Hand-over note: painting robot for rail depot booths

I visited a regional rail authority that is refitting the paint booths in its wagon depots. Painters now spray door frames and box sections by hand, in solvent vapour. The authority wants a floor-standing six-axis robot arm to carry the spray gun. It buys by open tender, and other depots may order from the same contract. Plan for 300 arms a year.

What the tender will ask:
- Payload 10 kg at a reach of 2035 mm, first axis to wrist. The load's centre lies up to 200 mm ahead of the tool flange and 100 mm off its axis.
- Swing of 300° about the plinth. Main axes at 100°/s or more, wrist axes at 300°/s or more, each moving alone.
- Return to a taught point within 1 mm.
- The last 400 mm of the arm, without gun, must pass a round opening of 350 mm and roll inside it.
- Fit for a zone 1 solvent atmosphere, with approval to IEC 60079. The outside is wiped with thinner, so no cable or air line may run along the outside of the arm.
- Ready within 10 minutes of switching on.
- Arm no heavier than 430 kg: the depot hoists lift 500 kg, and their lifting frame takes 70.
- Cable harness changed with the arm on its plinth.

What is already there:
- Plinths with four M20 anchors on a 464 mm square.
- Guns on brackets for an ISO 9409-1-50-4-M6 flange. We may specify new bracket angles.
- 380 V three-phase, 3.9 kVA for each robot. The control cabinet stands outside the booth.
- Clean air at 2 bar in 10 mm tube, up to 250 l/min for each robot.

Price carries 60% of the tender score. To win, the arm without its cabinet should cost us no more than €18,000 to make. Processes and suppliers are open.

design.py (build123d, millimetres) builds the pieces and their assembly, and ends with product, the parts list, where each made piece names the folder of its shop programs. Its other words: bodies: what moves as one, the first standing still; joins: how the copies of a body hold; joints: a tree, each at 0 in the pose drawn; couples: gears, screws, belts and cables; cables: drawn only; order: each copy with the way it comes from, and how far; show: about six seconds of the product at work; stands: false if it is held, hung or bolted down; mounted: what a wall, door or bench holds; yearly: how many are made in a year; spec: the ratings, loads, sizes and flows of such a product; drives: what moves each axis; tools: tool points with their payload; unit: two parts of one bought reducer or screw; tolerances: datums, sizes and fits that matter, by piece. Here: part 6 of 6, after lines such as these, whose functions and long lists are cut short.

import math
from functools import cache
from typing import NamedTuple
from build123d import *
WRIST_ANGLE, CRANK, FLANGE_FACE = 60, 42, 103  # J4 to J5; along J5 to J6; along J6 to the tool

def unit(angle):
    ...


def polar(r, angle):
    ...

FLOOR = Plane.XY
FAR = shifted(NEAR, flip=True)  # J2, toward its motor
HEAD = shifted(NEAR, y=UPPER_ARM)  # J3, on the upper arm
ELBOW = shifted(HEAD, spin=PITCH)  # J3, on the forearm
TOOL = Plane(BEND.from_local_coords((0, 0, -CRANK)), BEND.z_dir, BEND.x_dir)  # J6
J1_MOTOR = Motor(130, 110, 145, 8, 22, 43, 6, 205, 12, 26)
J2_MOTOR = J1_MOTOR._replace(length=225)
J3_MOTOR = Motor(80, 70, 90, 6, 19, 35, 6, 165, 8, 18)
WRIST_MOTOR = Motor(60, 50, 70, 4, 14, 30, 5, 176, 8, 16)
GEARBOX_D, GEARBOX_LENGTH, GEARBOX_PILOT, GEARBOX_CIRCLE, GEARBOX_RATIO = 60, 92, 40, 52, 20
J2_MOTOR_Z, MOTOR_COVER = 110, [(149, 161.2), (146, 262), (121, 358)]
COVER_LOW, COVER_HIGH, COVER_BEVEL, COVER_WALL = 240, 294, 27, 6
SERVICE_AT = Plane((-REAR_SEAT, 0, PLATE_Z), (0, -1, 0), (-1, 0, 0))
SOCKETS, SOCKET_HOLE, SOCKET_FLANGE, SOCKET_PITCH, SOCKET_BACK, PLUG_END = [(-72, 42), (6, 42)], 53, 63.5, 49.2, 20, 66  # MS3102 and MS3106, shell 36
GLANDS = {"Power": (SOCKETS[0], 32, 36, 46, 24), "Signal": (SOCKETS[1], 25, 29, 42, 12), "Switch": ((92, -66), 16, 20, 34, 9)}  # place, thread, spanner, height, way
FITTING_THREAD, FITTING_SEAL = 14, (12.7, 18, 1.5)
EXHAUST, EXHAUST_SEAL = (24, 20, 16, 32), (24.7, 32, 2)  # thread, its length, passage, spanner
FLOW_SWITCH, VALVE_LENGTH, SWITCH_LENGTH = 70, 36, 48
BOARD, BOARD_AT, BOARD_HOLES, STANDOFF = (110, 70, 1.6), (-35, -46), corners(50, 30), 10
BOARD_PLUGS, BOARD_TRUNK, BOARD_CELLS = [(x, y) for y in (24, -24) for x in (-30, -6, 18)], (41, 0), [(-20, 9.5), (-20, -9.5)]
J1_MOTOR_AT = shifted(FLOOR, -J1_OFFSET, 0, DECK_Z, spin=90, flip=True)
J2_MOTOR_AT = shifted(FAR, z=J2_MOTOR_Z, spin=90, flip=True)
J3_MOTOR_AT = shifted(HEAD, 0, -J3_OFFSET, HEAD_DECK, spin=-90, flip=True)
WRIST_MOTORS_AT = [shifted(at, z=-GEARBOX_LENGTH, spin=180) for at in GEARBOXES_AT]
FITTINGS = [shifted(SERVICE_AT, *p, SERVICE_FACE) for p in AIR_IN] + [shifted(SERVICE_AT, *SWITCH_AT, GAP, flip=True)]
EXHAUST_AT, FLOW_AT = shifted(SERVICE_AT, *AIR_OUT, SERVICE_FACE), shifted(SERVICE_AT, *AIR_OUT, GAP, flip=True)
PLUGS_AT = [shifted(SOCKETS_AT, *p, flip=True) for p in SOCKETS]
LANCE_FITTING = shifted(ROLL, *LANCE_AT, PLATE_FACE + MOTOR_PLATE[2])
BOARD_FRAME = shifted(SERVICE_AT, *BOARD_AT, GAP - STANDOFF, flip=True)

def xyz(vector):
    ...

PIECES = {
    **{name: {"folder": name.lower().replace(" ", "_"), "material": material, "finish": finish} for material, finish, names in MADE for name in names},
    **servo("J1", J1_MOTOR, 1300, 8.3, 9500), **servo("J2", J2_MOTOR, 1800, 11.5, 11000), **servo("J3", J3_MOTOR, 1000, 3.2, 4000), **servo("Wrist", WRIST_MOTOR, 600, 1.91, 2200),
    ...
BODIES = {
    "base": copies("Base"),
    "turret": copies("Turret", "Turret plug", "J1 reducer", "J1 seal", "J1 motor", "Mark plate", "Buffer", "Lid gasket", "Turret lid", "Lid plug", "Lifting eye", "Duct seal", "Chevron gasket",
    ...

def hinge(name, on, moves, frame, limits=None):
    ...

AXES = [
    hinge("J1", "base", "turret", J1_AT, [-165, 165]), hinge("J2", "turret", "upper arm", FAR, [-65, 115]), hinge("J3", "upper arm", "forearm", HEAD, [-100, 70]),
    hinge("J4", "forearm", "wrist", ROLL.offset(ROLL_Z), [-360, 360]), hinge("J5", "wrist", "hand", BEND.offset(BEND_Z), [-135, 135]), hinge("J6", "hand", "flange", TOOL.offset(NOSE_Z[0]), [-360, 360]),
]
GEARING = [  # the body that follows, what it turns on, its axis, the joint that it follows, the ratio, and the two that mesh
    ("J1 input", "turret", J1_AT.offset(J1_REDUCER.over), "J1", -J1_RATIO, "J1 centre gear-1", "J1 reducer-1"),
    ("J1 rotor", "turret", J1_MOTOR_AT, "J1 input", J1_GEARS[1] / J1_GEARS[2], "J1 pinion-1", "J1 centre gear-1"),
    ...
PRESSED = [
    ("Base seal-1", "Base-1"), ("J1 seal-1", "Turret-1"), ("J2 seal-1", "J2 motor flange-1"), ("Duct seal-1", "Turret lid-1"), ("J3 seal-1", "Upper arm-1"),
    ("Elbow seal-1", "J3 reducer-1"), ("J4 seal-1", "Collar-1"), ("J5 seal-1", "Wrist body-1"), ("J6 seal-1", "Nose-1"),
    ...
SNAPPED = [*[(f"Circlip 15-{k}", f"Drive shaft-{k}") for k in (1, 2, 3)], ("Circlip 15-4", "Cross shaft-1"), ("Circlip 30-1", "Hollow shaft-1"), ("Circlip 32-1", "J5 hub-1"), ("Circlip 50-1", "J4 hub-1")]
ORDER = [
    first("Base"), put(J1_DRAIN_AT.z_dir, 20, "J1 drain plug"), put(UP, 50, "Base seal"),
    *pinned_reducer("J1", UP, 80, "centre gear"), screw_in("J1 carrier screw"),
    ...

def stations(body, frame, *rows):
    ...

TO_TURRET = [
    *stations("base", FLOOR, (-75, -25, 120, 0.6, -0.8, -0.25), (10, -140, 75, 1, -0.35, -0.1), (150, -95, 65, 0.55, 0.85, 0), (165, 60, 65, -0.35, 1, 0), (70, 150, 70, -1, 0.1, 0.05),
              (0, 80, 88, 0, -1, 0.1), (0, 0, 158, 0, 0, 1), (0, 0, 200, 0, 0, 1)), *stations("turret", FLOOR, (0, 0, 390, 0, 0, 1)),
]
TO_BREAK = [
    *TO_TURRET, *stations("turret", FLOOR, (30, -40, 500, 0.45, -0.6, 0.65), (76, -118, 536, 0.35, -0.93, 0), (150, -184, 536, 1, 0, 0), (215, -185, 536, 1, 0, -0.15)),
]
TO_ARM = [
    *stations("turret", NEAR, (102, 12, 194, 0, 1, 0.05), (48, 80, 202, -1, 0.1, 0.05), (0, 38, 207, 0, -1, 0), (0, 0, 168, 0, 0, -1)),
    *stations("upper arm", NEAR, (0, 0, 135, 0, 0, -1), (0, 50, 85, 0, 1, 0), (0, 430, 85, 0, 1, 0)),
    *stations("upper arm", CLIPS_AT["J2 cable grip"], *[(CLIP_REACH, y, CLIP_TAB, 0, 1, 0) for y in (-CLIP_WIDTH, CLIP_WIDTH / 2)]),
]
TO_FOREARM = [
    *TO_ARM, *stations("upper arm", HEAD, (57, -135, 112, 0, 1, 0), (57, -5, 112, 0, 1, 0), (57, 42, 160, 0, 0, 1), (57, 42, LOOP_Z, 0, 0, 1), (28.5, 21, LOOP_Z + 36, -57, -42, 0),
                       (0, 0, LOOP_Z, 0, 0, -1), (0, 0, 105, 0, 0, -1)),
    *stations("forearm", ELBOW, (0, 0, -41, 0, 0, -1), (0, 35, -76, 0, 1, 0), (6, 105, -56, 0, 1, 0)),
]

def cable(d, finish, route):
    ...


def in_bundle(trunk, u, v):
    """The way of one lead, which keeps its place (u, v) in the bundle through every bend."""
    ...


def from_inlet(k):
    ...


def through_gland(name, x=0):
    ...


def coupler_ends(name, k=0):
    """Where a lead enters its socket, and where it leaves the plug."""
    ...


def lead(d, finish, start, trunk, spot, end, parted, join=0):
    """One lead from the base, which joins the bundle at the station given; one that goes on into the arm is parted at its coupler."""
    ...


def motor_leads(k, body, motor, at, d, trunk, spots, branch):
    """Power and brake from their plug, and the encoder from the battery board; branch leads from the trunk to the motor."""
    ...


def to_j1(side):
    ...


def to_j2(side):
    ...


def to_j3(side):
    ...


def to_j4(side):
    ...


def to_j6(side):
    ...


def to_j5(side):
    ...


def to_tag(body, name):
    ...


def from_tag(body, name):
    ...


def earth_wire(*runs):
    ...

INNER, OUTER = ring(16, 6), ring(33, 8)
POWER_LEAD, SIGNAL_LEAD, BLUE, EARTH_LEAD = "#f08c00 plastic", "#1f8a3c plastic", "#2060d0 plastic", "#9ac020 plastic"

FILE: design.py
CABLES = [
    *[cable(GLANDS[name][4], finish, [*stations("base", at, (0, 0, -SOCKET_BACK, 0, 0, -1)), *through_gland(name)]) for name, finish, at in zip(GLANDS, (POWER_LEAD, SIGNAL_LEAD), PLUGS_AT)],
    *motor_leads(0, "turret", J1_MOTOR, J1_MOTOR_AT, 9, TO_TURRET, OUTER[0:2], to_j1),
    *motor_leads(1, "turret", J2_MOTOR, J2_MOTOR_AT, 9, TO_TURRET, OUTER[7:5:-1], to_j2),
    *motor_leads(2, "upper arm", J3_MOTOR, J3_MOTOR_AT, 7, TO_ARM, [polar(14, 150), polar(14, 210)], to_j3),
    *[run for k, branch in enumerate((to_j4, to_j6, to_j5)) for run in motor_leads(3 + k, "forearm", WRIST_MOTOR, WRIST_MOTORS_AT[k], 7, TO_FOREARM, INNER[2 * k: 2 * k + 2], branch)],
    *lead(6, BLUE, from_inlet(0), TO_FOREARM, (0, 0), [*stations("forearm", ELBOW, (25, 150, -42, 0.6, 0.5, 0.6), (58, 170, -8, 1, 0.35, 0.45)), *stations("forearm", LANCE_FITTING, (0, 0, -FITTING_THREAD, 0, 0, 1))], ("Air",), 1),
    *lead(6, BLUE, from_inlet(1), TO_TURRET, OUTER[2], [*to_j2(-2.2), *stations("turret", FAR, (-33, 85, MOTOR_COVER[-1][1] - COVER_WALL - 25, 0, 0, 1))], None, 1),
    cable(7, SIGNAL_LEAD, [*stations("base", PLUGS_AT[1], (0, 0, PLUG_END, 0, 0, 1)), *stations("base", SERVICE_AT, (18, 0, -175, 0, -1, 0), (8, -45, -125, 0, 0, 1)),
                           *stations("base", BOARD_FRAME, (*BOARD_TRUNK, BOARD[2], 0, 0, -1))]),
    cable(4, BLUE, [*stations("base", FITTINGS[2], (0, 0, FITTING_SEAL[2] + SWITCH_LENGTH, 0, 0, 1)), *stations("base", SERVICE_AT, (94, -47, -68, 0, -1, 0), (94.2, -66, -48, 0, 0, 1)), *through_gland("Switch", 2.2)]),
    cable(4, BLUE, [*stations("base", FLOW_AT, (0, (EXHAUST[3] - 1) / 2, FLOW_SWITCH - 10, 0, 1, 0)), *stations("base", SERVICE_AT, (85, -40, -60, 0.1, -1, 0), (89.8, -66, -34, 0, 0, 1)), *through_gland("Switch", -2.2)]),
    earth_wire(stations("base", PLUGS_AT[0], (14, 14, -SOCKET_BACK, 0, 0, -1)), stations("base", SERVICE_AT, (-35, 18, -30, 1, -0.1, 0), (34, 12, -30, 1, -0.3, 0), (56, -20, -16, 0, -1, 0.5)), to_tag("base", "Plate")),
    earth_wire(from_tag("base", "Plate"), stations("base", FLOOR, (-240, -56, 128, 1, 0, 0.3), (-130, -46, 178, 1, 0.3, 0.4)), to_tag("base", "Base")),
    earth_wire(from_tag("base", "Base"), stations("base", FLOOR, (-106, -50, 160, 0, -0.4, -1)), in_bundle(TO_TURRET, -19, 0)[1:],
               stations("turret", FLOOR, (25, -45, 440, 0.6, -0.8, 0), (62, -76, 402, 0.2, 0, -1)), to_tag("turret", "Turret")),
    earth_wire(from_tag("turret", "Turret"), stations("turret", FLOOR, (70, -64, 405, 0, 0, 1), (64, -68, 480, 0, -0.1, 1)), in_bundle(TO_BREAK, *polar(15.5, 30))[-3:], coupler_ends("Earth")[:1]),
    earth_wire(coupler_ends("Earth")[1:], in_bundle(TO_ARM, *polar(15.5, 30)), stations("upper arm", HEAD, (-20, -172, 100, -1, 0.4, 0.2), (-57, -120, 108, 0, 1, 0)), to_tag("upper arm", "Arm")),
    earth_wire(from_tag("upper arm", "Arm"), stations("upper arm", HEAD, (-62, -120, 114, 0, -1, 0), (-45, -240, 95, 0.2, -1, -0.2), (-5, -280, 80, 1, 0, -0.1)),
               in_bundle(TO_FOREARM, *polar(12.5, 90))[len(TO_ARM) - 2: -2], stations("forearm", ELBOW, (*polar(42, 60), -84, *unit(60), 0), (*polar(88, 60), -70, 0, 0, 1)), to_tag("forearm", "Forearm")),
]


def drive(joint, name, k, rated, peak, speed, **more):
    return {"joint": joint, "by": [f"{name} motor-{k}", f"{name} rotor-{k}"], "rated": rated, "peak": peak, "speed": speed, "brake": True, **more}


product = {
    "name": "Six-axis painting robot, 10 kg at 2035 mm",
    "yearly": 300,
    "pieces": PIECES,
    "bodies": BODIES,
    "joins": [[*pair, "press"] for pair in PRESSED] + [[*pair, "snap"] for pair in SNAPPED] + [["Purge lance-1", "Lance fitting-1", "crimp"]],
    "joints": AXES + [hinge(body, on, body, at) for body, on, at, *_ in GEARING],
    "couples": [{"follows": body, "drive": driver, "ratio": ratio, "between": pair, **({"unit": True} if abs(ratio) >= GEARBOX_RATIO else {})} for body, _, _, driver, ratio, *pair in GEARING],
    # Rated: the motor's torque times the ratio, less a sixth to a fifth in the gears. That gives 72 N m at each of the wrist's wheels,
    # which carry more than their own axes: J4's the torque of J4 less that of J5, which is 72 under a plain roll moment of 48, and J5's
    # that of J5 and J6, 65 together. The controller holds each axis to its rating and each wheel to 72 (32 N m in its coupling), the peaks
    # to twice as much, and the motors to 5000 rpm when the three axes turn at once. The motor of J6 turns with J4 as well as J5.
    # The motor of J2 could give 3700 at its peak, and is capped to spare the bearing of J1
    "drives": [drive("J1", "J1", 1, 970, 2450, 120), drive("J2", "J2", 1, 1500, 2400, 110), drive("J3", "J3", 1, 430, 1200, 110), drive("J4", "Wrist", 1, 48, 96, 360),
               drive("J5", "Wrist", 3, 45, 90, 360, **{"with": "J4"}), drive("J6", "Wrist", 2, 20, 40, 360, **{"with": "J5"})],
    # The flange comes no nearer than 30 degrees to the line of the forearm. On a bracket angled by 60 degrees the gun takes every
    # fan angle within 30 degrees of that line, clear of J5 = 0, where the wrist is singular; other strokes are planned round the cone.
    "tools": [{"on": "Tool flange-1", "at": xyz(TOOL.from_local_coords((0, 0, FLANGE_FACE))), "payload_kg": 10}],
    # The cabinet (380 V three-phase, 3.9 kVA) stands outside the booth and is left out. Its cables are drawn as far as their Ex glands;
    #   every contact lies inside the purged base.
    # Motor rail, 540 V DC from its rectifier, 25 A at the peak: six servo drives feed the power socket, and from its plug one orange
    #   lead goes to each motor: J1 and J2 4 x 1.5 mm2 (14 and 13 A at the peak), J3 4 x 1 (9 A), J4 to J6 4 x 0.75 (6 A each).
    #   Each lead that goes into the arm passes a coupler of its own behind the chevron cover.
    # Brake rail, 24 V 4 A: a pair in each orange lead, switched by the brake output of that drive; the brakes hold when it is off.
    #   A second pair takes the motor's thermal protector to the enable input of its drive.
    # Encoder rail, 5 V 1 A: signal socket, trunk lead, battery board, and a green lead to each encoder, with a data pair to its
    #   drive and the voltage of the board's 3.6 V cell, which keeps the turns while the cabinet is off. That alone stays live without
    #   the purge: it leaves the board through a fuse, three diodes and two resistors (18 mA at most), and no capacitor stores it.
    #   The board has two holders, so the cell is changed with the cabinet off: the new one goes in before the old one comes out.
    # Purge: two blue tubes take 100 l/min each to the two dead ends: the cover of the J2 motor, and through the lance the far end of
    #   the forearm. The air flows back along the cable ways and out through the flow switch and the exhaust valve. The power comes on
    #   when the flow switch has been closed for five minutes without a break: 750 litres at the least, or five volumes. Then the
    #   pressure switch lies in the stop circuit with the stop buttons and the booth door: any of them drops the two contactors, and
    #   with them the motor, brake and encoder rails. The two switches (24 V 10 mA, from barriers) have thin blue leads and a gland of their own.
    # Earth: green and yellow wires of 2.5 mm2 go from the power socket to a screw of their own on the connector plate, base, turret,
    #   upper arm and elbow housing; a serrated washer under one screw bonds each gasketed cover, and the fourth core of each orange
    #   lead earths its motor. The wrist holds nothing electric, and sheds its charge through its preloaded bearings; the gun has an
    #   earth of its own in its hose. A tag on the outside of the connector plate takes the booth's bonding wire of 4 to 6 mm2, which
    #   is laid on site. Fuses and breakers are in the cabinet.
    "cables": CABLES,
    "tolerances": {"together": [["Turret", "Turret lid"]]},
    "order": ORDER,
    "show": [
        {"move": {"J1": -50, "J2": 20, "J3": -30, "J4": 0, "J5": -40, "J6": 0}, "seconds": 1.2},
        {"move": {"J1": 45, "J2": 28, "J3": -22, "J4": 60, "J5": 40, "J6": 120}, "seconds": 1.4},
        {"move": {"J1": 45, "J2": 48, "J3": -35, "J4": -40, "J5": 100, "J6": 200}, "seconds": 0.9},
        {"move": {"J1": -50, "J2": 42, "J3": -42, "J4": -100, "J5": -45, "J6": -170}, "seconds": 1.4},
        {"move": {"J1": 0, "J2": 0, "J3": 0, "J4": 0, "J5": 0, "J6": 0}, "seconds": 1.2},
    ],
    "spec": {"grams": 370000, "volts": 380, "watts": 3900, "mates": [["Tool flange-1", "PCD 50"]],
             "flows": [{"of": "air", "bar": 0.025, "in": xyz(FITTINGS[0].offset(20).origin), "out": xyz(EXHAUST_AT.offset(VALVE_LENGTH).origin), "bore": 6}]},
    "stands": False,
    "mounted": ["Base-1"],
}
